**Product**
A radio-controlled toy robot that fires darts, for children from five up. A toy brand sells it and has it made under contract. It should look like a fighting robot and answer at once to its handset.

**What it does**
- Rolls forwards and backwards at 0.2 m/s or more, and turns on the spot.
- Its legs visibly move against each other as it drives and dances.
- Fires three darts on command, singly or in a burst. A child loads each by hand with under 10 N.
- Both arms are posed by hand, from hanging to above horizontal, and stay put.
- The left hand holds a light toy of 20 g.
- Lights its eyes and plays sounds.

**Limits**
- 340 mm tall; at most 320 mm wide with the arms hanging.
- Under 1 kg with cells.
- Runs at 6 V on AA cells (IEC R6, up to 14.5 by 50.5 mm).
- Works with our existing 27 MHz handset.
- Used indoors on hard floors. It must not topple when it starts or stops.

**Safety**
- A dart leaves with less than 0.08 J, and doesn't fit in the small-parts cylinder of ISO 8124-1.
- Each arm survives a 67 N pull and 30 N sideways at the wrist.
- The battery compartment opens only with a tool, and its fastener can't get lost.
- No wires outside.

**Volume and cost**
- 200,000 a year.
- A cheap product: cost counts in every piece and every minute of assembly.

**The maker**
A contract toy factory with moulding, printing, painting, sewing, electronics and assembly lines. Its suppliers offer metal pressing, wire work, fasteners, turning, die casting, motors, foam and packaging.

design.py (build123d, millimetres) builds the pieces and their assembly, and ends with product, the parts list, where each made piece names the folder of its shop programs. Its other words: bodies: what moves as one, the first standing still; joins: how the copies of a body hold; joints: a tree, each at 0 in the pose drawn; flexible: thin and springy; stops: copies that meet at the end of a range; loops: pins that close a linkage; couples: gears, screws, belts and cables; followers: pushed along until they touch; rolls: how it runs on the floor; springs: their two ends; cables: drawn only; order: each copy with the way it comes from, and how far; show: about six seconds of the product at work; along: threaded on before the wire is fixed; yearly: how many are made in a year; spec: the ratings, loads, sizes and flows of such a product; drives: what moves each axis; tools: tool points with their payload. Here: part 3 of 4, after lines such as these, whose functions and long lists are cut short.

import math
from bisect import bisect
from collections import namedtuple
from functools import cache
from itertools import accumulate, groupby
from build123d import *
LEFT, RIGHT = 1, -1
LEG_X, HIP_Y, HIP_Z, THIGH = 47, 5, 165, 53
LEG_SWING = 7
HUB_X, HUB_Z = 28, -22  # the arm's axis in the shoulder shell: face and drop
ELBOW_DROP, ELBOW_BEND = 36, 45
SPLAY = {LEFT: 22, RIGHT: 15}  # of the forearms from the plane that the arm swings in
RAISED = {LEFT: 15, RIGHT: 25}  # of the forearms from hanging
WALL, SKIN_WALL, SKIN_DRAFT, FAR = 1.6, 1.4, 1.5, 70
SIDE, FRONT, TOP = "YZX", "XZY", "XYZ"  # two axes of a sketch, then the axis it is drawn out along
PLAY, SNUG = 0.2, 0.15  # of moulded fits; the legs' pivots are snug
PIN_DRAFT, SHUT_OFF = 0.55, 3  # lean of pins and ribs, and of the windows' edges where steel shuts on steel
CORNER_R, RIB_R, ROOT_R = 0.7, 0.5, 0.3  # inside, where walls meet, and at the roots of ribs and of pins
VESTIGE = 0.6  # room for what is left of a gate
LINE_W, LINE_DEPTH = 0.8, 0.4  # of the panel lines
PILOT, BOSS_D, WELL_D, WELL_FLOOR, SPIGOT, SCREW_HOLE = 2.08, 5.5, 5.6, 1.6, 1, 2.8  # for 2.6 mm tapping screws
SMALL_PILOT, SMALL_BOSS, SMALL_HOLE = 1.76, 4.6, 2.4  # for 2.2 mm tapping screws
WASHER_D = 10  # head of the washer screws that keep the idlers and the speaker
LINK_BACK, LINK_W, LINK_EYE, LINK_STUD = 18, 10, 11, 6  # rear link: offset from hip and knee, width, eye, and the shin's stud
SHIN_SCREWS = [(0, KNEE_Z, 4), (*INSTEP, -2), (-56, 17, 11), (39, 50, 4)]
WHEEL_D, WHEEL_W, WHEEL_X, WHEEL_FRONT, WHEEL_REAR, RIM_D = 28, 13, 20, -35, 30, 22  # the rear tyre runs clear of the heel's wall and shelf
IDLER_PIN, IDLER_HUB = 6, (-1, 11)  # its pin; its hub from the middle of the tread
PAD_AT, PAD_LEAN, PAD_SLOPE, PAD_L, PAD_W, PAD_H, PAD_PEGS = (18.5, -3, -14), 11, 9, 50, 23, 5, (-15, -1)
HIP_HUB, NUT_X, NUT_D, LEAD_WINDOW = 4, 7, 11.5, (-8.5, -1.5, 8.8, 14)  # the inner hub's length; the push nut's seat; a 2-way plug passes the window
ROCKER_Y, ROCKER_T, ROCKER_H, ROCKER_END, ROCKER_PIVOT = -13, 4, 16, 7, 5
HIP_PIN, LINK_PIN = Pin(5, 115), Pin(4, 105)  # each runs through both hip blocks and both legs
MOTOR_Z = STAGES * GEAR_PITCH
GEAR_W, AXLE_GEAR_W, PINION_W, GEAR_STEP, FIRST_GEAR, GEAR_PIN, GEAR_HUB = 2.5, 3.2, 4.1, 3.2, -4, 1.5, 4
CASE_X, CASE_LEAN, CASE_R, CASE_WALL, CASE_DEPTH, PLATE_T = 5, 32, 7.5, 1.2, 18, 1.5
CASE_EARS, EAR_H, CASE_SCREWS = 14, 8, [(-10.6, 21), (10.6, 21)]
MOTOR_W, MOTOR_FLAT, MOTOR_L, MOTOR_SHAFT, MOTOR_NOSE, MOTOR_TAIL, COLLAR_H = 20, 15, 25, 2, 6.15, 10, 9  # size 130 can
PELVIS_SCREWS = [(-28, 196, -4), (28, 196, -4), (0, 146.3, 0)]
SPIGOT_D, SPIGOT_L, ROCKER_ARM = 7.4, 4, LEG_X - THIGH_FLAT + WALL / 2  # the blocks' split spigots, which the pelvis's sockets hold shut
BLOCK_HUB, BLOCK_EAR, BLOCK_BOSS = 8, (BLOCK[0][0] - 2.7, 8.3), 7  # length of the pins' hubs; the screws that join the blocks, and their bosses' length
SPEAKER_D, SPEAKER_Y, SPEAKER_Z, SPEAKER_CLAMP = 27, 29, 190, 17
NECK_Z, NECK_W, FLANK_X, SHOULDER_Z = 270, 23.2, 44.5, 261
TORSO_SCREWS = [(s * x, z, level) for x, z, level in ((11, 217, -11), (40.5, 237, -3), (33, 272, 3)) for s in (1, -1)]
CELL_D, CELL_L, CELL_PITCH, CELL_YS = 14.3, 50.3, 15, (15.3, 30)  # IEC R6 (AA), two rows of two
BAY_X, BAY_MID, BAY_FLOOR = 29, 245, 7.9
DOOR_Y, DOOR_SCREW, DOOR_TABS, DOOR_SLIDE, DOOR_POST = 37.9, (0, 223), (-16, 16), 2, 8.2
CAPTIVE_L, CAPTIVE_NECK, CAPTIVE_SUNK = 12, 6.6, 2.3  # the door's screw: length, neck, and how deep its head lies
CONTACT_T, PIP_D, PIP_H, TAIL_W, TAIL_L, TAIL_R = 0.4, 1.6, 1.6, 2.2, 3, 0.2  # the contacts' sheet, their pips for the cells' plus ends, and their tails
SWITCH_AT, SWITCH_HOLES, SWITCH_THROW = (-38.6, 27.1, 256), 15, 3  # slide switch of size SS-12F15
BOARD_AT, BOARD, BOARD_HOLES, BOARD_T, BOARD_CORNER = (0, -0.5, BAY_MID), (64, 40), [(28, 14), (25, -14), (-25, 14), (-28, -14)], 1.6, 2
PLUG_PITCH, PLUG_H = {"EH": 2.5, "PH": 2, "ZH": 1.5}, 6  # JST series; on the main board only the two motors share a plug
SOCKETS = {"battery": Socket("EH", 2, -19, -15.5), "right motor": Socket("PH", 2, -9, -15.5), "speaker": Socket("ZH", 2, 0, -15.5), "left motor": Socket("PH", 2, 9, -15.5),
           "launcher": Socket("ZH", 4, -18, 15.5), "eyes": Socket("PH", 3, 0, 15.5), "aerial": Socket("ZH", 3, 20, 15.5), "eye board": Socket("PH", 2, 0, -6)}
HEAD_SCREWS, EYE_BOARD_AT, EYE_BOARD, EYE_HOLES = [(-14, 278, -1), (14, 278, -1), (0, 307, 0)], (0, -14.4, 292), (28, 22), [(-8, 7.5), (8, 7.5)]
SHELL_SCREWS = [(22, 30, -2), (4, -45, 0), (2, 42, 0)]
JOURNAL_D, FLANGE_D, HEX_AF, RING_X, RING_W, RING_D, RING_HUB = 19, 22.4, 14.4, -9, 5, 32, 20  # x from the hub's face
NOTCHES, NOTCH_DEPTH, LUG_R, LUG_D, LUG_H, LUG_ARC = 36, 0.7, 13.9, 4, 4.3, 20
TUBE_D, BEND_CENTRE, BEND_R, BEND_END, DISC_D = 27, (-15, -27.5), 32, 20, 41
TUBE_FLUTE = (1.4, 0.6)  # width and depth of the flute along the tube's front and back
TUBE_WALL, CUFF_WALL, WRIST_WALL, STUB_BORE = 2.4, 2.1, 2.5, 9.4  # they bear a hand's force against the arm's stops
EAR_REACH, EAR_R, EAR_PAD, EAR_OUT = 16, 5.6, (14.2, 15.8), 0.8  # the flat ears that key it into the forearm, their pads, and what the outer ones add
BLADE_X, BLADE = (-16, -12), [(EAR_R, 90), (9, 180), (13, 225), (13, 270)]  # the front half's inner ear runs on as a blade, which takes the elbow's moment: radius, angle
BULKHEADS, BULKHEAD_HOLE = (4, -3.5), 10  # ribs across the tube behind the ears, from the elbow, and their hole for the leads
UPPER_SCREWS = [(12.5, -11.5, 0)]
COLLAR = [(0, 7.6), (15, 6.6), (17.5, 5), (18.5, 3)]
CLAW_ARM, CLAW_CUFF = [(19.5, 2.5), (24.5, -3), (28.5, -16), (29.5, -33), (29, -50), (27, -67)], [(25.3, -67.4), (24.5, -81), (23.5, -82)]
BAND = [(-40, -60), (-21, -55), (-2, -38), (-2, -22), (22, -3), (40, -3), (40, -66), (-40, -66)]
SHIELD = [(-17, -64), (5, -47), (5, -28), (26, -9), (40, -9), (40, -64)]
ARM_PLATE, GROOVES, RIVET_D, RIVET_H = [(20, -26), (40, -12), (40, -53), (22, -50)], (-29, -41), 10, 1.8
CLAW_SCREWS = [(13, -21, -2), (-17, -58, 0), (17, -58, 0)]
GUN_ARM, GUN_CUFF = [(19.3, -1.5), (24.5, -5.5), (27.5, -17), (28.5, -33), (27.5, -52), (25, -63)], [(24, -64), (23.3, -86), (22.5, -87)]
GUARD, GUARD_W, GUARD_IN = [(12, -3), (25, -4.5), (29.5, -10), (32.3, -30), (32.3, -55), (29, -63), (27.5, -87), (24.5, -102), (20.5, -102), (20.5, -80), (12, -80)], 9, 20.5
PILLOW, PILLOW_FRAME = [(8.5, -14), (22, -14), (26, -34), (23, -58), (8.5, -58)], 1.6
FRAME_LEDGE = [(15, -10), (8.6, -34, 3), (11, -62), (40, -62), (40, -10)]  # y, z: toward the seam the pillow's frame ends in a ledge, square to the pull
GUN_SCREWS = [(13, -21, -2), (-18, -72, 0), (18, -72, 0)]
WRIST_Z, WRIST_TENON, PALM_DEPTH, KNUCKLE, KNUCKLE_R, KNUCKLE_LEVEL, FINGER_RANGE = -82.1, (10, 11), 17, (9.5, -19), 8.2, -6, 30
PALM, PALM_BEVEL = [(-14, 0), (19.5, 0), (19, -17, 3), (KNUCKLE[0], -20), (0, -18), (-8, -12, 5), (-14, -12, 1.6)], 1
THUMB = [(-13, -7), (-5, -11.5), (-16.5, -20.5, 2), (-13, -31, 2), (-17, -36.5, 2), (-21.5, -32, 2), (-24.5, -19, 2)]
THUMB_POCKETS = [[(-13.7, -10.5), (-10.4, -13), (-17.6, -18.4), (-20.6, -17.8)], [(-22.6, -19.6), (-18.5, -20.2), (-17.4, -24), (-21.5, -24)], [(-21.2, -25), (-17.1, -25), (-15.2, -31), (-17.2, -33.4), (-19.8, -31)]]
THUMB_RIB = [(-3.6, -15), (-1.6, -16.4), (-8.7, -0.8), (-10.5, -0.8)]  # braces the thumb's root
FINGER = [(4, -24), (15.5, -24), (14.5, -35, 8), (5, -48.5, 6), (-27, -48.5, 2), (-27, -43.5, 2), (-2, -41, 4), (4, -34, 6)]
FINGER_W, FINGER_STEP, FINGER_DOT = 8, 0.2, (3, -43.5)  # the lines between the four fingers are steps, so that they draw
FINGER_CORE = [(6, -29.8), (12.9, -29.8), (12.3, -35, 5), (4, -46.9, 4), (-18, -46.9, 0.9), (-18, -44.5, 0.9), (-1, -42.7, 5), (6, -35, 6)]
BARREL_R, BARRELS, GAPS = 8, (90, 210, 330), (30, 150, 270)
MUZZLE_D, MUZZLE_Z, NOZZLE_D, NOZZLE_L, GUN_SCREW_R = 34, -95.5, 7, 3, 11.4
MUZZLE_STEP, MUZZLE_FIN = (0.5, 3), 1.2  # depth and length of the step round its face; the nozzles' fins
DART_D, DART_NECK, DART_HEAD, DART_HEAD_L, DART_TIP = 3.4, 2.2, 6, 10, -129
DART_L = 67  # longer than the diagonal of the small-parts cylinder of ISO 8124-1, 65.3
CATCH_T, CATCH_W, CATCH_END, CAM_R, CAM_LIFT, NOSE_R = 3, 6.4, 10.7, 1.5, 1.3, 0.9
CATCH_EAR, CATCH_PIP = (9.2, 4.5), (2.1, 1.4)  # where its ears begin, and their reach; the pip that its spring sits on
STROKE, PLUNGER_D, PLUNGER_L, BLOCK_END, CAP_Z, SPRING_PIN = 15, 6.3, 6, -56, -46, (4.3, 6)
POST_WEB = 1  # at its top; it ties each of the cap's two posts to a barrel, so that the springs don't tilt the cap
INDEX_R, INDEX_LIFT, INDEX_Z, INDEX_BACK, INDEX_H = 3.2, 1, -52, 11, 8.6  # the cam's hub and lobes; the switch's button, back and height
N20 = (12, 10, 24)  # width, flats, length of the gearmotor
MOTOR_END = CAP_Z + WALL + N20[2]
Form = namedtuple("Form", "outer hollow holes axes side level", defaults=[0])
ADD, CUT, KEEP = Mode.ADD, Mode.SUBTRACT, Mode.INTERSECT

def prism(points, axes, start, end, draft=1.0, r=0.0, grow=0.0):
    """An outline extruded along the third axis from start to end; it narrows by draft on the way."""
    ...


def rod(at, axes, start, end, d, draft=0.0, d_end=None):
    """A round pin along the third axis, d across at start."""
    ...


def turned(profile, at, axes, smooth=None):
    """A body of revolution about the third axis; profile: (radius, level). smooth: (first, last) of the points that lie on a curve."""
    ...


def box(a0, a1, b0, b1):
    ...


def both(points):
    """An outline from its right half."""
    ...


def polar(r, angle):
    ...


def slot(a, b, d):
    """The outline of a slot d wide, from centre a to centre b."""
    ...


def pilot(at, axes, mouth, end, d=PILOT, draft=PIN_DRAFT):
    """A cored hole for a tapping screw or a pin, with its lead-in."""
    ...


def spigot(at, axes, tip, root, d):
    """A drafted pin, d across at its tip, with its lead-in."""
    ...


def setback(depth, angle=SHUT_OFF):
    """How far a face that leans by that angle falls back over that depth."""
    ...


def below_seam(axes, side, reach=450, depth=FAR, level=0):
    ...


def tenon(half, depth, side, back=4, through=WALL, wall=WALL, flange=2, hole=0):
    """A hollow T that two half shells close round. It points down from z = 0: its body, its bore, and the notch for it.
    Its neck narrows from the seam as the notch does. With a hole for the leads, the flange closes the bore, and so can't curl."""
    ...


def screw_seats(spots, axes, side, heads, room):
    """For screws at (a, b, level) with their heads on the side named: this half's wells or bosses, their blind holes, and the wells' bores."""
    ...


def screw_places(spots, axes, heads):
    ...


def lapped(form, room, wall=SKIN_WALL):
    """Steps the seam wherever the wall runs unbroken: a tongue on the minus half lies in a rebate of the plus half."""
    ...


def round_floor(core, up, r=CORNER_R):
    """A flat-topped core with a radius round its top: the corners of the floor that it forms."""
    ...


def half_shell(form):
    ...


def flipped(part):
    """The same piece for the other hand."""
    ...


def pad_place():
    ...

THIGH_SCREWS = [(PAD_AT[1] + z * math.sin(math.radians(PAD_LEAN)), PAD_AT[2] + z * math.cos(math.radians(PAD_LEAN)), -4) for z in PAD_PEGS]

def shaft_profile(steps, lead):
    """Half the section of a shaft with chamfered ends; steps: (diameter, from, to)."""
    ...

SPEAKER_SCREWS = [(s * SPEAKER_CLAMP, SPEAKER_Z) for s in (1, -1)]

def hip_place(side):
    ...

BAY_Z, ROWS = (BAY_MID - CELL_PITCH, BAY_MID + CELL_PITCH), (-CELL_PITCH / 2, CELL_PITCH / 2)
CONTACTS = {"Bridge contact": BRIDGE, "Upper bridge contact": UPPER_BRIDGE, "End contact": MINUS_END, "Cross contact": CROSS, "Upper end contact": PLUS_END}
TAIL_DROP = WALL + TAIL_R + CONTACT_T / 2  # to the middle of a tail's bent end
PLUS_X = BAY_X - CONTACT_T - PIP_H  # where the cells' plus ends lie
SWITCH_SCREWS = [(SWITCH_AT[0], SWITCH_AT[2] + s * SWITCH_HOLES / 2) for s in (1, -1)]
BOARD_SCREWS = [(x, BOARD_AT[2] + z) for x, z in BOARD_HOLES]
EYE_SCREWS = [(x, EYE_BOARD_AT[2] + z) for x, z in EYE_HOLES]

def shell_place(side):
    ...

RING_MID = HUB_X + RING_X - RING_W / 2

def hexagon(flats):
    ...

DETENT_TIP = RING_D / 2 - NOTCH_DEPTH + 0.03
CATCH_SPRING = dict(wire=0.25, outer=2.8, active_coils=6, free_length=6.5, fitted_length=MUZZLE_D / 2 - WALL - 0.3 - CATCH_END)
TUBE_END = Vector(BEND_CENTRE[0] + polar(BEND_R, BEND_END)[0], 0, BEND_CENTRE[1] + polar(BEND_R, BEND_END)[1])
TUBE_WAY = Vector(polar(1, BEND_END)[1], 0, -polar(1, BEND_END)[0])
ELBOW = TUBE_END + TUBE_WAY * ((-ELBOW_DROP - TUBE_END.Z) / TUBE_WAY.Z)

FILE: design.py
def bent_tube(d, beyond):
    end = Face(Wire.make_circle(d / 2, Plane(TUBE_END, x_dir=(0, 1, 0), z_dir=TUBE_WAY))).rotate(Axis(TUBE_END, TUBE_WAY), 65)
    return Solid.revolve(end, 75, Axis((BEND_CENTRE[0], 0, BEND_CENTRE[1]), (0, -1, 0))) + Solid.extrude(end, ELBOW - TUBE_END + TUBE_WAY * beyond)


def ear_span(reach, out, drop=9):
    """Between the ears' ends, seen from the front; the outer one leans as the tube does."""
    return [(-reach, drop), (-reach, -drop), *(((reach + out) / -TUBE_WAY.Z + z * TUBE_WAY.X / TUBE_WAY.Z, z) for z in (-drop, drop))]


def elbow_ears(play=0.0, out=EAR_OUT):
    """A flattened hexagon whose two long diagonals lie in the seams of upper arm and forearm."""
    return Pos(ELBOW) * (prism(ear_span(EAR_REACH + 0.05 + play, out), FRONT, -10, 10, 0) & prism([polar(r, a + turn) for turn in (0, 180) for r, a in ((EAR_R, 90), (EAR_R, 90 - ELBOW_BEND), (0.65 * EAR_R, -ELBOW_BEND / 2))], SIDE, -25, 25, 0, grow=play))


def elbow_blade(play=0.0):
    return Pos(ELBOW) * prism([polar(*p) for p in BLADE], SIDE, BLADE_X[0] - 0.05 - play, BLADE_X[1] + 0.05 + play, 0, grow=play)


@cache
def upper_arm_form(side):
    """Side -1 is the front half."""
    lean = math.tan(math.radians(0.6))
    facing = lambda x: Plane((x, 0, 0), z_dir=(1, -side * lean, 0))
    with BuildPart() as outer:
        add(bent_tube(TUBE_D, 13))
        with BuildSketch(Plane.XZ.offset(-side * (TUBE_D / 2 - TUBE_FLUTE[1]))):
            with BuildLine():
                CenterArc(BEND_CENTRE, BEND_R, BEND_END, 45)
                PolarLine((TUBE_END.X, TUBE_END.Z), (ELBOW - TUBE_END).length - 7, BEND_END - 90)
            trace(line_width=TUBE_FLUTE[0])
        extrude(amount=-side * 2, mode=CUT)
        split(bisect_by=Plane(ELBOW + TUBE_WAY * 7, z_dir=(0, side * lean, -1)), keep=Keep.BOTTOM)
        split(bisect_by=Plane.YZ.offset(1), keep=Keep.TOP)
        add(turned([(0, -1), (DISC_D / 2 + 0.2, -1), (DISC_D / 2 - 0.5, 2), (0, 4.5)], (0, 0), SIDE).split(facing(0), Keep.TOP))
        add(turned([(0, RING_X), (JOURNAL_D / 2 - 1, RING_X), (JOURNAL_D / 2, RING_X + 1), (JOURNAL_D / 2, -4), (FLANGE_D / 2, -3.9), (FLANGE_D / 2, -2.2), (JOURNAL_D / 2, -2.1), (JOURNAL_D / 2, 0.7), (0, 0.7)], (0, 0), SIDE))
        add([prism(hexagon(HEX_AF), SIDE, RING_X + 1, RING_X - RING_W - 2.5, 0), elbow_ears() & Pos(ELBOW) * prism(ear_span(EAR_REACH, EAR_OUT / 2), FRONT, 0, side * 10, 0.6)])
        if side < 0:
            add(elbow_blade() & Pos(ELBOW) * prism(box(*BLADE_X, -20, 20), FRONT, 0, -15, 0.6))
    with BuildPart() as room:
        add(bent_tube(TUBE_D - 2 * TUBE_WALL, 14))
        split(bisect_by=facing(TUBE_WALL + 0.8), keep=Keep.TOP)
        add(turned([(0, RING_X - 9), (STUB_BORE / 2, RING_X - 9), (STUB_BORE / 2 + 0.1, RING_X + 2), (JOURNAL_D / 2 - TUBE_WALL, RING_X + 3), (JOURNAL_D / 2 - TUBE_WALL, 3.8), (0, 4.2)], (0, 0), SIDE))
    bosses, pilots, holes = screw_seats(UPPER_SCREWS, FRONT, side, 1, room.part)
    with BuildPart() as hollow:
        add(room.part & prism(box(RING_X - RING_W - 3.3, FAR, (ELBOW + TUBE_WAY * 8).Z, FAR), FRONT, 0, side * TUBE_D, SHUT_OFF))  # the core leans where it leaves the two ends
        add(below_seam(FRONT, side))
        add(bosses, mode=CUT)
        for z in BULKHEADS:
            add(Pos(ELBOW) * (prism(box(-20, 20, z - 0.7, z + 0.7), FRONT, 0, side * 15, -PIN_DRAFT) - rod((0, 0), TOP, z - 2, z + 2, BULKHEAD_HOLE)), mode=CUT)
        add(pilots)
    return lapped(Form(outer.part, hollow.part, holes, FRONT, side), room.part, TUBE_WALL)


@cache
def make_left_upper_arm_front():
    return half_shell(upper_arm_form(-1))


@cache
def make_left_upper_arm_back():
    return half_shell(upper_arm_form(1))


def make_right_upper_arm_front():
    return flipped(make_left_upper_arm_front())


def make_right_upper_arm_back():
    return flipped(make_left_upper_arm_back())


# ---------------------------------------------------------------- forearms
def elbow_place(hand):
    """The forearm's frame in the upper arm's."""
    return Pos(hand * ELBOW.X, 0, ELBOW.Z) * Rot(X=-ELBOW_BEND) * Rot(Y=-hand * SPLAY[hand])


def barrel(curve, cuff, side, grow=0.0):
    """A forearm's body of revolution, grown or shrunk."""
    if grow < 0:
        profile = [*((r, z - TUBE_WALL) for r, z in COLLAR[:2]), *((r + grow, z + grow * (z > -10)) for r, z in curve[:-1]), (curve[-1][0] + grow, curve[-1][1] - grow), (cuff[0][0] + grow, cuff[0][1] - grow), (cuff[1][0] + grow, cuff[2][1] - 1), (0, cuff[2][1] - 1)]
    elif grow:
        profile = [(0, curve[0][1]), *((r + grow, z) for r, z in curve), (0, curve[-1][1])]
    else:
        profile = [*COLLAR, *curve, *cuff[:2], (cuff[2][0] - 1, cuff[2][1] - 1), (0, cuff[2][1] - 1)]
    first = 2 if grow < 0 else 1 if grow else len(COLLAR)
    whole = turned(profile, (0, 0), TOP, (first, first + len(curve) - 1)).rotate(Axis.Z, 90 + side * 90)
    floor = Plane((0, 0, cuff[2][1] - min(grow, 0)), z_dir=(0, -side * math.tan(math.radians(0.6)), 1))
    return whole if grow > 0 else whole.split(floor, Keep.TOP)


def rivet(r, angle, z):
    ball = (RIVET_D**2 / 4 + RIVET_H**2) / (2 * RIVET_H)
    return Rot(Z=angle) * Pos(r + RIVET_H - 0.5 - ball, 0, z) * Rot(X=40) * Solid.make_sphere(ball)


def elbow_socket(hand, side):
    """The opening for the upper arm's tube, the pads round its ears, and their seats."""
    from_upper = elbow_place(LEFT).inverse() if hand == LEFT else (Pos(ELBOW) * Rot(X=-ELBOW_BEND) * Rot(Y=-SPLAY[hand])).inverse()
    start, end = ((from_upper * Pos(ELBOW + TUBE_WAY * s)).position for s in (8, -26))
    opening = [Solid.make_cylinder(TUBE_D / 2 + 0.3, (end - start).length, Plane(start, z_dir=end - start))]
    if side < 0:
        flare = [(TUBE_D / 2 + 0.4 + setback(back, 1.5 * SHUT_OFF), back) for back in (-1.2, 30)]  # from the tube's flanks back to the seam
        opening.append(Plane(start, x_dir=Vector(0, 1, 0).cross(end - start), z_dir=end - start).location * prism(both(flare), TOP, 0, (end - start).length, 0))
    pads = [Rot(Y=SPLAY[hand] - BEND_END) * prism(box(*(x + EAR_OUT for x in EAR_PAD), -14.5, 6), FRONT, 0, side * 30, -PIN_DRAFT),
            Rot(Y=SPLAY[hand]) * prism(box(*(-x for x in EAR_PAD), -18, 9), FRONT, 0, side * 30, -PIN_DRAFT)]
    through_pad = Rot(Y=SPLAY[hand] - BEND_END) * prism(box(0, EAR_PAD[1] + EAR_OUT + 0.2, -20, 10), FRONT, -10, 10, 0)
    solids = [opening, pads, [from_upper * elbow_ears(0.08), from_upper * elbow_ears(0.08, 3) & through_pad, from_upper * elbow_blade(0.09)]]
    return solids if hand == LEFT else [[s.mirror(Plane.YZ) for s in some] for some in solids]


@cache
def claw_arm_form(side):
    """The left forearm; side -1 is its front half."""
    over = lambda points, grow: barrel(CLAW_ARM, CLAW_CUFF, side, grow) & prism(points, FRONT, -side * 2, side * 40)
    with BuildPart() as outer:
        add(barrel(CLAW_ARM, CLAW_CUFF, side))
        add([prism(box(-40, -3, z - 0.7, z + 0.7), FRONT, -side * 2, side * 40, -0.6) - rod((0, 0), TOP, z - 2, z + 2, 57.8) for z in GROOVES], mode=CUT)
        add(over(BAND, 0.7))
        add(over(SHIELD, 1.6))
        add(over(ARM_PLATE, 3))
        add([rivet(CLAW_CUFF[1][0] + 0.4, a, -74.5) & prism(box(-40, 40, -80.5, -68.5), FRONT, -40, 40, 0) for a in (0, side * 90, 180)])
    with BuildPart() as room:
        add(barrel(CLAW_ARM, [(r + SKIN_WALL - CUFF_WALL, z) for r, z in CLAW_CUFF], side, -SKIN_WALL))
        add([barrel(CLAW_ARM, CLAW_CUFF, side, grow) & prism(points, FRONT, -side * 2, side * 40, grow=-2) for points, grow in ((SHIELD, 0.1), (ARM_PLATE, 1.4))])
    bosses, pilots, holes = screw_seats(CLAW_SCREWS, FRONT, side, 1, room.part)
    opening, pads, seats = elbow_socket(LEFT, side)
    with BuildPart() as hollow:
        add([room.part, below_seam(FRONT, side)])
        add([*bosses, *pads, prism(box(-30, 30, WRIST_Z - 0.5, WRIST_Z + WRIST_WALL - 0.1), FRONT, 0, side * 30, -1)], mode=CUT)
        add([*opening, *seats, prism(box(-WRIST_TENON[0] - 0.15, WRIST_TENON[0] + 0.15, WRIST_Z - 1.5, WRIST_Z + 4), FRONT, 0, side * (WRIST_TENON[1] + 0.1), SHUT_OFF)])
        add(pilots)
    return lapped(Form(outer.part, hollow.part, holes, FRONT, side), room.part)


def make_left_forearm_front():
    return half_shell(claw_arm_form(-1))


def make_left_forearm_back():
    return half_shell(claw_arm_form(1))


def guards(side, wall=0.0):
    """The half guards on the seam at both sides, and the whole one on this half's crown."""
    points = GUARD if not wall else [(12, GUARD[0][1] - wall), (GUARD[1][0] - 1, GUARD[1][1] - wall), *((r - wall, z) for r, z in GUARD[2:7]), (GUARD[7][0] - wall + 0.2, GUARD[7][1] + wall), (12, GUARD[7][1] + wall)]
    half = GUARD_W / 2 - wall
    crown = prism([(side * r, z) for r, z in points], SIDE, -half - 1, half + 1, 0) & prism(box(-half - 0.5, half + 0.5, -120, 20), FRONT, 0, side * 40)
    return [crown, *(prism([(s * r, z) for r, z in points], FRONT, 0, side * half, 2) for s in (1, -1))]


@cache
def gun_arm_form(side):
    """The right forearm; side -1 is its front half."""
    end = GUN_CUFF[-1][1]
    with BuildPart() as outer:
        add(barrel(GUN_ARM, GUN_CUFF, side))
        ledge = prism([(side * y, *rest) for y, *rest in FRAME_LEDGE], SIDE, -40, 40, 0)
        add([(prism(box(s * PILLOW[0][0], s * 35, PILLOW[0][1], PILLOW[-1][1]), FRONT, side * 6, side * 40, -PIN_DRAFT, 3, PILLOW_FRAME - 0.3) & ledge) - barrel(GUN_ARM, GUN_CUFF, side, -LINE_DEPTH) for s in (1, -1)], mode=CUT)
        add([barrel(GUN_ARM, GUN_CUFF, side, 1.9) & prism([(s * x, z) for x, z in PILLOW], FRONT, 0, side * 40, 1, 3) for s in (1, -1)])
        add(guards(side))
        add([rivet(GUN_CUFF[1][0] + 0.2, side * a, -76) for a in (52, 128)])
    with BuildPart() as room:
        add(barrel(GUN_ARM, GUN_CUFF, side, -SKIN_WALL))
        add([*guards(side, WALL), *(barrel(GUN_ARM, GUN_CUFF, side, 0.4) & prism([(s * x, z) for x, z in PILLOW], FRONT, 0, side * 40, 1, 3, -1.8) for s in (1, -1))])
    bosses, pilots, holes = screw_seats(GUN_SCREWS, FRONT, side, 1, room.part)
    opening, pads, seats = elbow_socket(RIGHT, side)
    with BuildPart() as hollow:
        add([room.part, below_seam(FRONT, side)])
        add([*bosses, *pads, prism(box(-20, 20, end + 3.9, end + 5.1), FRONT, 0, side * 40, -PIN_DRAFT)], mode=CUT)
        if side > 0:
            add(prism(box(-0.6, 0.6, MOTOR_END + PLAY, MOTOR_END + 8), FRONT, 2, 40, -PIN_DRAFT), mode=CUT)  # keeps the gearmotor in its cradle
        add([*opening, *seats, rod((0, 0), TOP, end - 2, end + 6, MUZZLE_D + 0.4) & prism(box(-30, 30, end - 1.5, end + 8), FRONT, 0, side * 30, SHUT_OFF)])
        add(prism(box(-GUARD_W / 2 - 0.6, GUARD_W / 2 + 0.6, GUARD[7][1] - 0.8, end + 2), FRONT, side * (GUARD_IN + 0.05), 0, -SHUT_OFF))  # the core passes under the guard's tip
        add(pilots)
    return lapped(Form(outer.part, hollow.part, holes, FRONT, side), room.part)


def make_right_forearm_front():
    return half_shell(gun_arm_form(-1))


def make_right_forearm_back():
    return half_shell(gun_arm_form(1))


# ---------------------------------------------------------------- claw
def sector(r, start, end):
    return [KNUCKLE, *((KNUCKLE[0] + polar(r, a)[0], KNUCKLE[1] + polar(r, a)[1]) for a in (start, (start + end) / 2, end))]


@cache
def palm_form(side):
    """Side -1 is the front half, with the thumb."""
    wrist = [Rot(Y=180) * s for s in tenon(*WRIST_TENON, side, 2, WRIST_WALL)]
    with BuildPart() as outer:
        add(prism(PALM, FRONT, side * (PALM_DEPTH - PALM_BEVEL), side * PALM_DEPTH, 40, grow=(PALM_BEVEL - PALM_DEPTH) * math.tan(math.radians(1.5))))
        add([prism(PALM, FRONT, 0, side * (PALM_DEPTH - PALM_BEVEL), 1.5), rod(KNUCKLE, FRONT, 0, side * PALM_DEPTH, 2 * KNUCKLE_R, 1)])
        if side < 0:
            add(prism(THUMB, FRONT, 0, -PALM_DEPTH + 2, 1))
        add(wrist[0])
    with BuildPart() as room:
        eased = [(x, z, max([*r, 2 * WALL])) for x, z, *r in PALM]  # with every corner round
        add([round_floor(prism(eased, FRONT, 0, side * (PALM_DEPTH - WALL), 1.5, grow=-WALL), (0, side, 0)), rod(KNUCKLE, FRONT, 0, side * (PALM_DEPTH - WALL), 2 * KNUCKLE_R - 2.8, 1)])
    bosses, pilots, holes = screw_seats([(*KNUCKLE, KNUCKLE_LEVEL)], FRONT, side, 1, room.part)
    if side < 0:  # the boss stops short, so that the screw clamps through the finger's eye
        pilots.append(rod(KNUCKLE, FRONT, KNUCKLE_LEVEL + SPIGOT - 0.3, 0, BOSS_D + 1))
    with BuildPart() as hollow:
        add([room.part, below_seam(FRONT, side), wrist[1]])
        add(prism(sector(11, -108, -68 + FINGER_RANGE), FRONT, side * (PALM_DEPTH - 3), 0, -SHUT_OFF, grow=-0.12))
        add([*bosses, rod(KNUCKLE, FRONT, side * (PALM_DEPTH - 3), side * PALM_DEPTH, 11, -1)], mode=CUT)
        if side < 0:
            add(prism(THUMB_RIB, FRONT, 0, -PALM_DEPTH, -PIN_DRAFT), mode=CUT)
        add(pilots)
    if side < 0:
        holes += [prism(p, FRONT, -1.8, -PALM_DEPTH, -PIN_DRAFT, 0.4, -0.2) for p in THUMB_POCKETS]
    return lapped(Form(outer.part, hollow.part, holes, FRONT, side), room.part, WALL)


def make_palm_front():
    return half_shell(palm_form(-1))


def make_palm_back():
    return half_shell(palm_form(1))


def make_finger():
    """Its eye is pinched between the palm's halves by their screw; it is cored from behind."""
    eye = PALM_DEPTH - 3
    with BuildPart() as finger:
        add(prism(FINGER, FRONT, PALM_DEPTH - 1, 1 - PALM_DEPTH, 0.6))
        for k in (1, 2, 3):
            add(prism(box(-30, 20, -52, -29), FRONT, FINGER_W * (2 - k), -PALM_DEPTH, -k) - prism(FINGER, FRONT, PALM_DEPTH - 1, 1 - PALM_DEPTH, 0.6, grow=-k * FINGER_STEP), mode=CUT)
        add(rod(FINGER_DOT, FRONT, 1 - PALM_DEPTH, 1 - PALM_DEPTH + LINE_DEPTH, 3.5, 30), mode=CUT)
        add(rod(KNUCKLE, FRONT, PALM_DEPTH, -PALM_DEPTH, 2 * KNUCKLE_R + 0.1, -PIN_DRAFT), mode=CUT)
        add([prism(box(-30, -27 + 1.5 * k, -52, -40), FRONT, FINGER_W * (2 - k), -PALM_DEPTH, -1) for k in (1, 2, 3)], mode=CUT)
        add([rod(KNUCKLE, FRONT, eye, -eye, 12.8, PIN_DRAFT), prism(sector(10, -108, -68), FRONT, eye, -eye, PIN_DRAFT, grow=-0.15)])
        add([rod(KNUCKLE, FRONT, PALM_DEPTH, -PALM_DEPTH, 9.3, PIN_DRAFT), prism(FINGER_CORE, FRONT, PALM_DEPTH - 1, 3 - PALM_DEPTH, PIN_DRAFT)], mode=CUT)
    return finger.part


# ---------------------------------------------------------------- launcher
CATCH_Z = MUZZLE_Z + WALL + 0.1  # the catches' front faces
BLOCK_Z = CATCH_Z + CATCH_T + PLAY  # the barrel block's
TAIL_Z = DART_TIP + DART_L  # a loaded dart's tail
BORES, GUN_BOSSES = [polar(BARREL_R, a) for a in BARRELS], [polar(GUN_SCREW_R, a) for a in GAPS]


def make_muzzle():
    r, floor, flange, (step, nose) = MUZZLE_D / 2, MUZZLE_Z + WALL, GUN_CUFF[-1][1] + WALL + 0.15, MUZZLE_STEP
    flank, ear, stop, coils = CATCH_W / 2 + 0.12, CATCH_EAR[1] + 0.12, CATCH_EAR[0] - PLAY, CATCH_SPRING["outer"] / 2 + 0.1
    guide = [(5.2, flank), (stop, flank), (stop, ear), (r - 2, ear), (r - 2, ear + 1.2), (stop - 1.2, ear + 1.2), (stop - 1.2, flank + 1.2), (5.2, flank + 1.2)]  # its step stops the catch while the cam is out
    cheek = box(CATCH_END + CAM_LIFT + 0.3, r - 1.3, coils, coils + 1.1)  # two make the spring's pocket
    with BuildPart() as muzzle:
        add(turned([(0, MUZZLE_Z), (r - step - 0.9, MUZZLE_Z), (r - step - 0.1, MUZZLE_Z + 0.8), (r - step, MUZZLE_Z + nose), (r - 0.1, MUZZLE_Z + nose), (r, flange), (r + 2.4, flange), (r + 2.4, flange + 1.8), (r - WALL + 0.15, flange + 1.8), (r - WALL, floor), (0, floor)], (0, 0), TOP))
        add([prism(box(s * (r + 1), s * (r + 7), -2.6, 2.6), TOP, flange + 1.8, flange, 0) for s in (1, -1)])  # keys in the side guards
        add([rod(at, TOP, MUZZLE_Z, MUZZLE_Z - NOZZLE_L, NOZZLE_D, 2) for at in BORES])
        for a in BARRELS:
            add(Rot(Z=a) * prism(box(BARREL_R, r - 2, -MUZZLE_FIN / 2, MUZZLE_FIN / 2), TOP, MUZZLE_Z, MUZZLE_Z - NOZZLE_L + 0.3))
            add([Rot(Z=a) * prism([(x, s * y) for x, y in rib], TOP, floor, BLOCK_Z, 0) for rib in (guide, cheek) for s in (1, -1)])
            add(Rot(Z=a) * prism(box(r - WALL - 0.3, r - 1.3, -2, 2), TOP, floor, BLOCK_Z, 0))
        add([rod(at, TOP, floor, BLOCK_Z, 7.4, 1) for at in GUN_BOSSES])
        add([*(rod(at, TOP, BLOCK_Z - 1.5, MUZZLE_Z - 1, 4.6, -1) for at in GUN_BOSSES), *(rod(at, TOP, MUZZLE_Z, BLOCK_Z, SMALL_HOLE) for at in GUN_BOSSES)], mode=CUT)
        add([*(rod(at, TOP, floor, MUZZLE_Z - NOZZLE_L, DART_D + 0.3, -1) for at in BORES), pilot((0, 0), TOP, floor, MUZZLE_Z, 2.2, 0)], mode=CUT)
    return muzzle.part


def make_barrel_block():
    wall, stop, ends = BLOCK_Z + 1.7, TAIL_Z - STROKE, (BLOCK_END, BLOCK_END, CAP_Z - INDEX_H - PLAY)  # the third post keeps the index switch in its slot
    with BuildPart() as block:
        add(rod((0, 0), TOP, BLOCK_Z, wall, MUZZLE_D - 2 * WALL - 0.3, 1) & prism(box(-20, MUZZLE_D / 2 - WALL - VESTIGE, -20, 20), TOP, BLOCK_Z, wall))  # with a flat for the gate
        add([rod(at, TOP, wall, BLOCK_END, PLUNGER_D + 3.6, PIN_DRAFT) for at in BORES])
        add([rod(at, TOP, wall, end, SMALL_BOSS + 0.5, PIN_DRAFT) for at, end in zip(GUN_BOSSES, ends)])
        add([prism(slot(post, bore, POST_WEB), TOP, BLOCK_END, wall, -PIN_DRAFT) for post, bore in zip(GUN_BOSSES[:2], reversed(BORES))])
        add([rod(at, TOP, stop, BLOCK_END + 1, PLUNGER_D + 0.25, -PIN_DRAFT) for at in BORES], mode=CUT)
        add([turned([(0, BLOCK_Z), (2.8, BLOCK_Z), (2.6, stop - 4), (DART_D / 2 + PLAY, stop - WALL), (DART_D / 2 + PLAY, stop), (0, stop)], at, TOP) for at in BORES], mode=CUT)  # leads the dart's tail to the plunger
        add(rod((0, 0), TOP, BLOCK_Z, wall, 2 * (CAM_R + CAM_LIFT) + 0.45), mode=CUT)
        add([pilot(at, TOP, mouth, mouth + depth, SMALL_PILOT) for at, end in zip(GUN_BOSSES, ends) for mouth, depth in ((BLOCK_Z, 16.5), (end, -16.5))], mode=CUT)
    return block.part


def make_launcher_cap():
    """Seats the three springs, and holds the gearmotor behind and the index switch in front."""
    w, t, floor, bead = N20[0] / 2, N20[1] / 2, CAP_Z + WALL, 1.2
    cradle, off = box(-w, w, -t, t), bead / 2 + 0.03
    with BuildPart() as cap:
        roots = lambda z: cap.edges(Select.LAST).filter_by_position(Axis.Z, z - 0.01, z + 0.01)
        add(rod((0, 0), TOP, CAP_Z, floor, 32))
        add([spigot(at, TOP, CAP_Z - SPRING_PIN[1], CAP_Z, SPRING_PIN[0]) for at in BORES])
        fillet(roots(CAP_Z), ROOT_R)
        add([rod(at, TOP, CAP_Z, BLOCK_END, 7.2, PIN_DRAFT) for at in GUN_BOSSES[:2]])
        fillet(roots(CAP_Z), CORNER_R)
        add(prism(box(-2.8, 2.8, -INDEX_BACK - 1.3, -5), TOP, CAP_Z, CAP_Z - 6, PIN_DRAFT))
        fillet(roots(CAP_Z).sort_by(Axis.Y)[:-1], CORNER_R)  # not toward the cam
        add(prism(cradle, TOP, floor, floor + 8, PIN_DRAFT, 0.4, ROOT_R + 1.25))
        fillet(roots(floor), CORNER_R)
        add([round_floor(prism(cradle, TOP, floor, CAP_Z + 12, -PIN_DRAFT, 0.4, ROOT_R), (0, 0, -1), ROOT_R), rod((0, 0), TOP, CAP_Z - 1, CAP_Z + 2, 4.1)], mode=CUT)
        add([rod((s * x, s * y), TOP, floor, floor + 7, bead, PIN_DRAFT) for x, y in ((-4, t + off), (4, t + off), (w + off, 0)) for s in (1, -1)])  # beads hold the square gearbox clear of the round corners
        add(prism(box(-1.55, 1.55, -INDEX_BACK, -4), TOP, CAP_Z, CAP_Z - 7, -PIN_DRAFT), mode=CUT)
        add([*(rod(at, TOP, CAP_Z - SPRING_PIN[1], CAP_Z - 0.1, 1.8, PIN_DRAFT) for at in BORES), *(rod(at, TOP, BLOCK_END + 1.5, CAP_Z + 12, 4.5, -PIN_DRAFT) for at in GUN_BOSSES[:2]), *(rod(at, TOP, BLOCK_END, CAP_Z, SMALL_HOLE) for at in GUN_BOSSES[:2])], mode=CUT)
    return cap.part


def make_catch():
    """It slides along x; the far edge of its eye lies in the dart's neck."""
    nose, w = CAM_R + 0.05, CATCH_W / 2
    tip = nose + NOSE_R - NOSE_R * math.sqrt(2)
    half = [(tip + w, w), (CATCH_EAR[0], w), CATCH_EAR, (CATCH_END, CATCH_EAR[1])]
    with BuildPart() as catch:
        add(prism([(tip, 0, NOSE_R), *half, *((x, -y) for x, y in half[::-1])], TOP, 0, CATCH_T, 0))
        add(spigot((0, CATCH_T / 2), SIDE, CATCH_END + CATCH_PIP[1], CATCH_END, CATCH_PIP[0]))
        edge, eye = BARREL_R + DART_NECK / 2 + 0.03, DART_D + 0.4
        add(prism(slot((edge - eye / 2 - 0.6, 0), (edge - eye / 2, 0), eye), TOP, -1, CATCH_T + 1, 0), mode=CUT)
    return catch.part


def make_plunger():
    r = PLUNGER_D / 2
    with BuildPart() as plunger:
        add(turned([(0, 0), (r - 0.4, 0), (r - 0.06, 0.4), (r, PLUNGER_L), (2.35, PLUNGER_L), (2.2, PLUNGER_L + 3), (1.3, PLUNGER_L + 3), (1.2, 1.8), (0, 1.8)], (0, 0), TOP))
    return plunger.part


def make_dart():
    """The origin is its tail."""
    r, neck, length = DART_D / 2, TAIL_Z - CATCH_Z - CATCH_T, DART_L
    head = [(r, DART_HEAD_L - length), (DART_HEAD / 2 - 0.3, DART_HEAD_L - 3 - length), (DART_HEAD / 2, 4 - length), (2.2, 1 - length), (0.8, 0.1 - length)]
    with BuildPart() as dart:
        add(turned([(0, 0), (0.6, 0), (r, -3), (r, -neck), (DART_NECK / 2, -neck), (DART_NECK / 2, -neck - CATCH_T - 0.2), (r, -neck - CATCH_T - 0.8), *head, (0, -length)], (0, 0), TOP, (7, 11)))
    return dart.part


def lobe(level, grow):
    """The release cam's section: its base circle, and one lobe toward -y."""
    r, tip, far = CAM_R + grow, NOSE_R + grow, CAM_R + CAM_LIFT - NOSE_R
    lean = math.degrees(math.acos((r - tip) / far))
    base, nose = (lambda a: Vector(*polar(r, a - 90), level)), (lambda a: Vector(*polar(tip, a - 90), level) + Vector(0, -far, 0))
    return Wire([Edge.make_three_point_arc(base(lean), base(180), base(-lean)), Edge.make_line(base(-lean), nose(-lean)), Edge.make_three_point_arc(nose(-lean), nose(0), nose(lean)), Edge.make_line(nose(lean), base(lean))])


def d_shaft(start, end, grow=0.0):
    """The 3 mm shaft of an N20 gearmotor, with its flat."""
    return rod((0, 0), TOP, start, end, 3 + 2 * grow) & prism(box(-2, 2, -2, 1 + grow), TOP, start, end, 0)


def make_release_cam():
    """One lobe lifts the catches in turn; three more count the shots at the index switch."""
    top, hub = CAP_Z - PLAY, BLOCK_END + 0.6
    with BuildPart() as cam:
        add(Solid.make_loft([lobe(CATCH_Z, -0.4), lobe(CATCH_Z + 0.6, 0), lobe(BLOCK_Z, 0), lobe(hub, 0.32)], True))  # its chamfer spreads the catches as it goes in
        add([spigot((0, 0), TOP, MUZZLE_Z + 0.2, CATCH_Z, 2), rod((0, 0), TOP, hub, top, 2 * INDEX_R - 0.1, -PIN_DRAFT)])
        add([rod(polar(INDEX_R + INDEX_LIFT - 2, a), TOP, hub + 0.5, top, 3.95, -PIN_DRAFT) for a in BARRELS])
        add([d_shaft(top - 5.5, top, 0.08), d_shaft(top - 8.4, top - 5.5, 0.04)], mode=CUT)
    return cam.part


def make_gearmotor():
    """Its face lies at z = 0."""
    w, t = N20[0] / 2, N20[1] / 2
    with BuildPart() as motor:
        add([prism(box(-w, w, -t, t), TOP, 0, 9, 0), rod((0, 0), TOP, 9, N20[2], N20[0]) & prism(box(-w, w, -t, t), TOP, 9, N20[2], 0), rod((0, 0), TOP, 0, -0.7, 4)])
        add([prism(box(x - 0.2, x + 0.2, -0.7, 0.7), TOP, N20[2], N20[2] + 1.5, 0) for x in (-4.5, 4.5)])
        add(rod((0, 0), TOP, -1, 6, 3.06), mode=CUT)
    return motor.part


def make_gearmotor_shaft():
    with BuildPart() as shaft:
        add([rod((0, 0), TOP, 5.9, -1.7, 3), d_shaft(-1.7, -10)])
    return shaft.part


def make_index_switch():
    """Its button's face is at the origin, and looks along +y."""
    with BuildPart() as switch:
        add(prism(box(-1.5, 1.5, INDEX_R + 0.1 - INDEX_BACK, -1.3), TOP, CAP_Z - INDEX_Z, CAP_Z - INDEX_Z - INDEX_H, 0))
        add([prism(box(x - 0.2, x + 0.2, -9.5, -7), TOP, -0.8, -1.8, 0) for x in (-0.9, 0.9)])
        add(rod((0, 0), FRONT, -1, -4 - INDEX_LIFT, 1.9), mode=CUT)
    return switch.part


def make_index_button():
    with BuildPart() as button:
        add(turned([(0, 0), (0.4, -0.05), (0.9, -0.6), (0.9, -3.8), (0, -3.8)], (0, 0), FRONT))
    return button.part


# ---------------------------------------------------------------- screws and pins
def tapping_screw(d, length, head, height):
    with BuildPart() as screw:
        add(turned([(0, -length), (d / 10, -length), (d / 2, 0.8 * d - length), (d / 2, 0), (head / 2, 0), (head / 2, 0.58 * height), (head / 3, height), (0, height)], (0, 0), TOP))
        add([prism(box(-a, a, -b, b), TOP, height, height - 1.1, 0) for a, b in ((d / 2, 0.25), (0.25, d / 2))], mode=CUT)
    return screw.part


def make_screw():
    return tapping_screw(2.6, 8, 4.9, 2.16)


def make_small_screw():
    return tapping_screw(2.2, 6.5, 4.2, 1.83)


def make_door_screw():
    with BuildPart() as screw:
        add(tapping_screw(2.6, CAPTIVE_L, 4.9, 2.16))
        add(rod((0, 0), TOP, 0, -CAPTIVE_NECK, 4) - rod((0, 0), TOP, 0, -CAPTIVE_NECK, 1.9), mode=CUT)
    return screw.part


def make_washer_screw():
    with BuildPart() as screw:
        add(Pos(0, 0, 0.6) * tapping_screw(2.6, 6.6, 4.9, 2))
        add(rod((0, 0), TOP, 0, 0.7, WASHER_D))
    return screw.part


def pin_profile(pin):
    return shaft_profile([(pin.d, -pin.length / 2, pin.length / 2)], 0.6)


def plain_pin(pin):
    with BuildPart() as shaft:
        add(turned(pin_profile(pin), (0, 0), TOP))
    return shaft.part


def make_hip_pin():
    return plain_pin(HIP_PIN)


def make_link_pin():
    return plain_pin(LINK_PIN)


def make_push_nut():
    with BuildPart() as nut:
        add(turned([(HIP_PIN.d / 2, 1), (4, 0), (NUT_D / 2, 0), (NUT_D / 2, 0.25), (4.1, 0.25), (HIP_PIN.d / 2, 1.3)], (0, 0), TOP))
    return nut.part


def make_gear_pin():
    with BuildPart() as pin:
        Cylinder(GEAR_PIN / 2, 16, align=(Align.CENTER, Align.CENTER, Align.MIN))
        chamfer(pin.edges().filter_by(GeomType.CIRCLE), 0.15)
    return pin.part


# ---------------------------------------------------------------- where everything stands
HANDS, NUMBER = {LEFT: "left", RIGHT: "right"}, {LEFT: 1, RIGHT: 2}
WORLD, PX, MX, PY, MY, PZ, MZ = Pos(), (1, 0, 0), (-1, 0, 0), (0, 1, 0), (0, -1, 0), (0, 0, 1), (0, 0, -1)
ROCKER_TILT = math.degrees(math.asin(-ROCKER_Y * math.tan(math.radians(LEG_SWING)) / ROCKER_ARM))
PIN_CREEP = ROCKER_ARM * (1 - polar(1, ROCKER_TILT)[0]), ROCKER_Y * (1 - 1 / polar(1, LEG_SWING)[0])  # how the rocker's pins slide in the thighs' slots, along x and y


def pointing(at, way):
    """A place at that point, with its z along way."""
    return Plane(at, z_dir=way).location


def handed(hand, places):
    """The places of round pieces in a left limb, for the limb named."""
    return [pointing(*((hand * v.X, v.Y, v.Z) for v in (p.position, p.z_axis.direction))) for p in places]


OUTWARD = {LEFT: Rot(), RIGHT: Rot(Z=180)}
THIGH_AT = {h: Pos(h * LEG_X, HIP_Y, HIP_Z) * Rot(X=-h * LEG_SWING) for h in HANDS}
LINK_AT = {h: Pos(0, LINK_BACK, 0) * THIGH_AT[h] for h in HANDS}
LEG_AT = {h: Pos(h * LEG_X, HIP_Y - h * THIGH * math.sin(math.radians(LEG_SWING)), 0) for h in HANDS}
DRIVE_AT = {h: LEG_AT[h] * Pos(h * CASE_X, WHEEL_REAR, WHEEL_D / 2) * Rot(X=CASE_LEAN) * OUTWARD[h] for h in HANDS}
WHEEL_AT = {h: LEG_AT[h] * pointing((h * WHEEL_X, WHEEL_REAR, WHEEL_D / 2), (h, 0, 0)) for h in HANDS}
IDLER_AT = {h: Pos(0, WHEEL_FRONT - WHEEL_REAR, 0) * WHEEL_AT[h] for h in HANDS}
PAD_PLACE = {LEFT: THIGH_AT[LEFT] * pad_place(), RIGHT: THIGH_AT[RIGHT] * Pos(-2 * PAD_AT[0], 0, 0) * pad_place() * Rot(Z=180)}
ROCKER_AT = Pos(0, HIP_Y + ROCKER_Y, HIP_Z) * Rot(Y=-ROCKER_TILT)
UPPER_AT = {h: shell_place(h) * Pos(h * HUB_X, 0, HUB_Z) * Rot(X=ELBOW_BEND - RAISED[h]) for h in HANDS}
DETENT_AT = {h: shell_place(h) * Pos(h * RING_MID, 0, HUB_Z + DETENT_TIP) for h in HANDS}
FOREARM_AT = {h: UPPER_AT[h] * elbow_place(h) for h in HANDS}
CLAW_AT, GUN_AT = FOREARM_AT[LEFT] * Pos(0, 0, WRIST_Z), FOREARM_AT[RIGHT]
CATCH_AT, DART_AT = [GUN_AT * Rot(Z=a) * Pos(0, 0, CATCH_Z) for a in BARRELS], [GUN_AT * Pos(*at, TAIL_Z) for at in BORES]

GEARMOTOR_AT, INDEX_AT = GUN_AT * Pos(0, 0, CAP_Z + WALL), GUN_AT * Pos(0, -INDEX_R - 0.1, INDEX_Z)
MAIN_BOARD_PLACE, EYE_BOARD_PLACE = Pos(BOARD_AT) * Rot(X=90), Pos(EYE_BOARD_AT) * Rot(X=90)
CONTACT_AT = {s: Pos(s * BAY_X, BAY_FLOOR, BAY_MID) * Rot(Y=-s * 90) for s in (1, -1)}
CELL_SPRING_AT = [(name, CONTACT_AT[c.wall] * Pos(ROWS[1], y, CONTACT_T)) for name, c in CONTACTS.items() for y in c.springs]
CELL_AT = [pointing((plus * (PLUS_X - CELL_L), y, BAY_MID + z), (plus, 0, 0)) for y in CELL_YS for z, plus in zip(ROWS, (1, -1))]
PIN_AT = [pointing((0, HIP_Y + y, HIP_Z), PX) for y in (0, LINK_BACK)]
NUT_AT = {h: THIGH_AT[h] * pointing((h * (NUT_X + 0.15), 0, 0), (h, 0, 0)) for h in HANDS}

# each kind of screw, by what it closes
SCREWS = {"Screw": {}, "Small screw": {}, "Door screw": {}, "Washer screw": {}}
for h, hand in HANDS.items():
    SCREWS["Screw"] |= {
        f"{hand} shin": [LEG_AT[h] * p for p in handed(h, screw_places(SHIN_SCREWS, SIDE, -1))],
        f"{hand} drive": [DRIVE_AT[h] * pointing((EAR_H - WELL_FLOOR, y, MOTOR_Z), MX) for y in (-CASE_EARS, CASE_EARS)],
        f"{hand} thigh": [THIGH_AT[h] * p for p in handed(h, screw_places(THIGH_SCREWS, SIDE, 1))],
        f"{hand} shoulder": [shell_place(h) * p for p in handed(h, screw_places(SHELL_SCREWS, FRONT, 1))],
        f"{hand} upper arm": [UPPER_AT[h] * p for p in handed(h, screw_places(UPPER_SCREWS, FRONT, 1))],
        f"{hand} forearm": [FOREARM_AT[h] * p for p in screw_places(CLAW_SCREWS if h == LEFT else GUN_SCREWS, FRONT, 1)]}
    SCREWS["Small screw"][f"{hand} gear case"] = [DRIVE_AT[h] * pointing((0, *at), PX) for at in CASE_SCREWS]
    SCREWS["Washer screw"][f"{hand} idler"] = [IDLER_AT[h] * pointing((0, 0, IDLER_HUB[0] - PLAY), MZ)]
SCREWS["Screw"] |= {
    "pelvis": screw_places(PELVIS_SCREWS, FRONT, 1), "torso": screw_places(TORSO_SCREWS, FRONT, 1), "head": screw_places(HEAD_SCREWS, FRONT, 1),
    "claw": [CLAW_AT * p for p in screw_places([(*KNUCKLE, KNUCKLE_LEVEL)], FRONT, 1)]}
SCREWS["Small screw"] |= {
    "main board": [pointing((x, BOARD_AT[1] - BOARD_T, z), MY) for x, z in BOARD_SCREWS], "eye board": [pointing((x, EYE_BOARD_AT[1], z), PY) for x, z in EYE_SCREWS],
    "muzzle": [GUN_AT * pointing((*at, BLOCK_Z - 1.5), MZ) for at in GUN_BOSSES], "launcher cap": [GUN_AT * Pos(*at, BLOCK_END + 1.5) for at in GUN_BOSSES[:2]]}
SCREWS["Small screw"] |= {f"{hand} hip block": [hip_place(h) * pointing((WELL_FLOOR, *BLOCK_EAR), PX)] for h, hand in HANDS.items()}
SCREWS["Door screw"]["door"] = [pointing((DOOR_SCREW[0], DOOR_Y + WALL - CAPTIVE_SUNK, DOOR_SCREW[1]), PY)]
SCREWS["Small screw"]["switch"] = [pointing((x, SWITCH_AT[1] - 0.5, z), MY) for x, z in SWITCH_SCREWS]
SCREWS["Washer screw"]["speaker"] = [pointing((x, SPEAKER_Y - 2, z), MY) for x, z in SPEAKER_SCREWS]


def all_of(kind):
    return [place for places in SCREWS[kind].values() for place in places]


# ---------------------------------------------------------------- words for the product sheet
def copies(name, *numbers):
    return [f"{name}-{n}" for n in numbers or (1,)]


def screws(*uses):
    named = [(f"{kind}-{n}", use) for kind, groups in SCREWS.items() for n, use in enumerate((use for use, places in groups.items() for _ in places), 1)]
    return [name for name, use in named if use in uses]


def spot(frame, at=(0, 0, 0)):
    return [round(v, 3) for v in (frame * Pos(*at)).position]


def heading(frame, way):
    return [round(v, 6) for v in (frame * Pos(*way)).position - frame.position]


def joint(name, kind, on, frame, at, axis, **more):
    return {"name": name, "type": kind, "on": on, "moves": more.pop("moves", name), "at": spot(frame, at), "axis": heading(frame, axis), **more}


def put(what, frame=None, way=None, travel=30, **more):
    return {"put": what if isinstance(what, list) else [what], **({"from": heading(frame, way), "travel": travel} if way else {}), **more}


def drive_in(use):
    """The step that drives these screws home."""
    return put(screws(use), next(groups[use][0] for groups in SCREWS.values() if use in groups), PZ, 50)


def group(name, *steps):
    return {"group": name, "steps": list(steps)}


def made(name, material, finish, **more):
    return {name: {"folder": name.lower().replace(" ", "_"), "material": material, "finish": finish, **more}}


def tapping(name, d, pitch, length, neck=0):
    return {"bought": name, "material": "steel", "finish": "zinc steel", "threads": [{"male": True, "d": d, "pitch": -pitch, "from": [0, 0, -neck], "to": [0, 0, -length]}]}


WIRE_D, SUPPLY_WIRE_D = 0.9, 1.3  # 28 and 24 AWG


def wire(colour, *stations, d=WIRE_D):
    """A stranded lead through (body, frame, point) stations."""
    points = [Vector(spot(frame, at)) for _, frame, at in stations]
    runs = [(b - a).normalized() for a, b in zip(points, points[1:])]
    ways = [(a + b).normalized() for a, b in zip([runs[0], *runs], [*runs, runs[-1]])]
    return {"d": d, "finish": f"{colour} plastic", "through": [[s[0], [round(v, 2) for v in p], [round(v, 3) for v in w]] for s, p, w in zip(stations, points, ways)]}


def plug(socket, pin):
    """A lead's first two stations, straight out of its plug on the main board."""
    series, ways, x, y = SOCKETS[socket]
    return [("body", MAIN_BOARD_PLACE, (x + (pin - (ways - 1) / 2) * PLUG_PITCH[series], y, BOARD_T + z)) for z in (0, PLUG_H + 1)]


def motor_lead(h, pin):
    hand, s = HANDS[h], (pin - 0.5) * 1.1
    thigh, shin = THIGH_AT[h], LEG_AT[h]
    tail = [(h * 24, 3, 64), (h * 30.5, 3.5, 56)] if pin else [(h * 23, 1, 64), (h * 31.4, 0.5, 53), (h * 31.6, 1.8, 41), (h * 31.6, 7.5, 34.8)]
    return wire(("black", "red")[pin], *plug(f"{hand} motor", pin), *(("body", WORLD, (h * x + s, y, z)) for x, y, z in ((7, -11.5, 226.5), (4.3, -7, 220.5), (4.5, 3, 204), (9, 2, 189))),
                *(("body", WORLD, (h * x, s, HIP_Z + z)) for x, z in ((20, 14), (28, 12.8), (31.5, 12.4))),
                *((f"{hand} thigh", thigh, (h * x, y + s, z)) for x, y, z in ((-12.4, -5, 11.6), (-9, -2.5, 9.8), (-7.5, 4, 6.5), (-7.5, 8, 0), (-8, 7, -10), (-6, 4, -25), (-2, -3, -40), (0, -10.5, -51), (0, -10.5, -62))),
                *((f"{hand} shin", shin, at) for at in ((h * 3, -13 + s, 92), (h * 13, -4 + s, 76), *tail)), (f"{hand} shin", DRIVE_AT[h], (MOTOR_L + 1.2, 0, MOTOR_Z + (7.5 if pin else -7.5))))


def tail_end(contact):
    return "body", CONTACT_AT[contact.wall], (contact.tail, -TAIL_DROP, 1 - TAIL_L)


def launcher_lead(pin):
    s, shell, upper = (pin - 1.5) * 1.1, shell_place(RIGHT), UPPER_AT[RIGHT]
    x = 1 if pin % 2 else -1
    tail = [(x * 4.5, 0, -13), (x * 4.5, 0, CAP_Z + WALL + N20[2] + 1)] if pin < 2 else [(x * 0.9, 0, -12), (x * 0.9, -6.5, -18.5), (x * 0.9, -17, -34), (x * 0.9, -18.5, -48), (x * 0.9, -16, -53.3), (x * 0.9, -12, INDEX_Z - 1.3)]
    return wire(("red", "black", "yellow", "white")[pin], *plug("launcher", pin), ("body", WORLD, (-25, -12, SHOULDER_Z + s)), ("body", WORLD, (-32, -4.5 + s, SHOULDER_Z + s / 2)), ("body", WORLD, (-37.5, s, SHOULDER_Z)), ("body", WORLD, (-54, s, SHOULDER_Z)), ("body", shell, (-8, s, HUB_Z)),
                *(("right arm", upper, (-x, s, z)) for x, z in ((-13, 0), (0, 0), (12, -2), (19.8, -11), (21, -24), (23.5, -40))), *(("right arm", GUN_AT, at) for at in tail))


def leg_steps(h):
    hand, Hand, n, out, inward, drive = HANDS[h], HANDS[h].title(), NUMBER[h], (h, 0, 0), (-h, 0, 0), DRIVE_AT[h]
    return [
        group(f"{hand} axle", put(f"Axle-{n}"), put(f"Axle gear-{n}", drive, MX, 15)),
        group(f"{hand} wheel", put(f"Wheel-{n}"), put(f"Tyre-{n}", drive, PX, 15)),
        group(f"{hand} drive", put(f"Gear plate-{n}"), put([f"Drive motor-{n}", f"Drive rotor-{n}"], drive, PX), put(f"Pinion-{n}", drive, MX), put(copies("Gear pin", 3 * n - 2, 3 * n - 1, 3 * n), drive, MX),
              *(put(f"Cluster gear-{3 * n - k}", drive, MX) for k in range(3)), put(f"@{hand} axle", drive, MX, 50), put(f"Gear case-{n}", drive, MX), drive_in(f"{hand} gear case"), put(f"@{hand} wheel", drive, PX)),
        group(f"{hand} foot", put(f"{Hand} shin outer-1"), put(f"Idler-{n}", WORLD, inward, 50), drive_in(f"{hand} idler"), put(f"@{hand} drive", WORLD, inward, 60), drive_in(f"{hand} drive"), put(f"{Hand} sole-1", WORLD, inward, 60)),
        group(f"{hand} leg", put(f"@{hand} foot"), put(f"{Hand} thigh outer-1", WORLD, inward, 60), put(f"Rear link-{n}", WORLD, inward, 50), put(f"{Hand} thigh inner-1", WORLD, inward, 50),
              put(f"{Hand} shin inner-1", WORLD, inward, 50), drive_in(f"{hand} shin"), drive_in(f"{hand} thigh"), put(f"Ankle cap-{2 * n - 1}", WORLD, inward), put(f"Ankle cap-{2 * n}", WORLD, out))]


def arm_steps(h, end):
    hand, Hand, n, upper, fore = HANDS[h], HANDS[h].title(), NUMBER[h], UPPER_AT[h], FOREARM_AT[h]
    return [
        group(f"{hand} upper arm", put(f"{Hand} upper arm back-1"), put(f"{Hand} upper arm front-1", upper, MY), drive_in(f"{hand} upper arm"), put(f"Click ring-{n}", upper, (-h, 0, 0))),
        group(f"{hand} arm", put(f"{Hand} forearm back-1"), put(end, fore, MY, 60), put(f"@{hand} upper arm", fore, MY, 70), put(f"{Hand} forearm front-1", fore, MY, 50), drive_in(f"{hand} forearm")),
        group(f"{hand} detent", put(f"Detent-{n}"), put(f"Detent spring-{n}", DETENT_AT[h], PZ)),
        group(f"{hand} shoulder", put(f"{Hand} shoulder back-1"), put(f"@{hand} detent", WORLD, MY), put(f"@{hand} arm", WORLD, MY, 100, aside={f"Detent-{n}": heading(DETENT_AT[h], (0, 0, NOTCH_DEPTH + 0.1))}),
              put(f"{Hand} shoulder front-1", WORLD, MY, 100), drive_in(f"{hand} shoulder"), put(f"{Hand} shoulder panel-1", WORLD, MY))]


def leg_bodies(h):
    hand, Hand, n = HANDS[h], HANDS[h].title(), NUMBER[h]
    return {
        f"{hand} thigh": [f"{Hand} thigh inner-1", f"{Hand} thigh outer-1", f"Thigh pad-{n}", *screws(f"{hand} thigh")], f"{hand} link": [f"Rear link-{n}"],
        f"{hand} shin": [f"{Hand} shin inner-1", f"{Hand} shin outer-1", f"{Hand} sole-1", *copies("Ankle cap", 2 * n - 1, 2 * n), f"Gear plate-{n}", f"Gear case-{n}", f"Drive motor-{n}", *copies("Gear pin", 3 * n - 2, 3 * n - 1, 3 * n),
                         *screws(f"{hand} shin", f"{hand} drive", f"{hand} gear case", f"{hand} idler")],
        f"{hand} wheel": [f"{name}-{n}" for name in ("Axle", "Axle gear", "Wheel", "Tyre")], f"{hand} idler": [f"Idler-{n}"], f"{hand} rotor": [f"Drive rotor-{n}", f"Pinion-{n}"],
        **{f"{hand} gear {k}": [f"Cluster gear-{3 * n - 3 + k}"] for k in (1, 2, 3)}}


def arm_bodies(h, end):
    hand, Hand, n = HANDS[h], HANDS[h].title(), NUMBER[h]
    return {f"{hand} arm": [*(f"{Hand} {limb} {half}-1" for limb in ("upper arm", "forearm") for half in ("front", "back")), f"Click ring-{n}", *screws(f"{hand} upper arm", f"{hand} forearm"), *end], f"{hand} detent": [f"Detent-{n}"]}
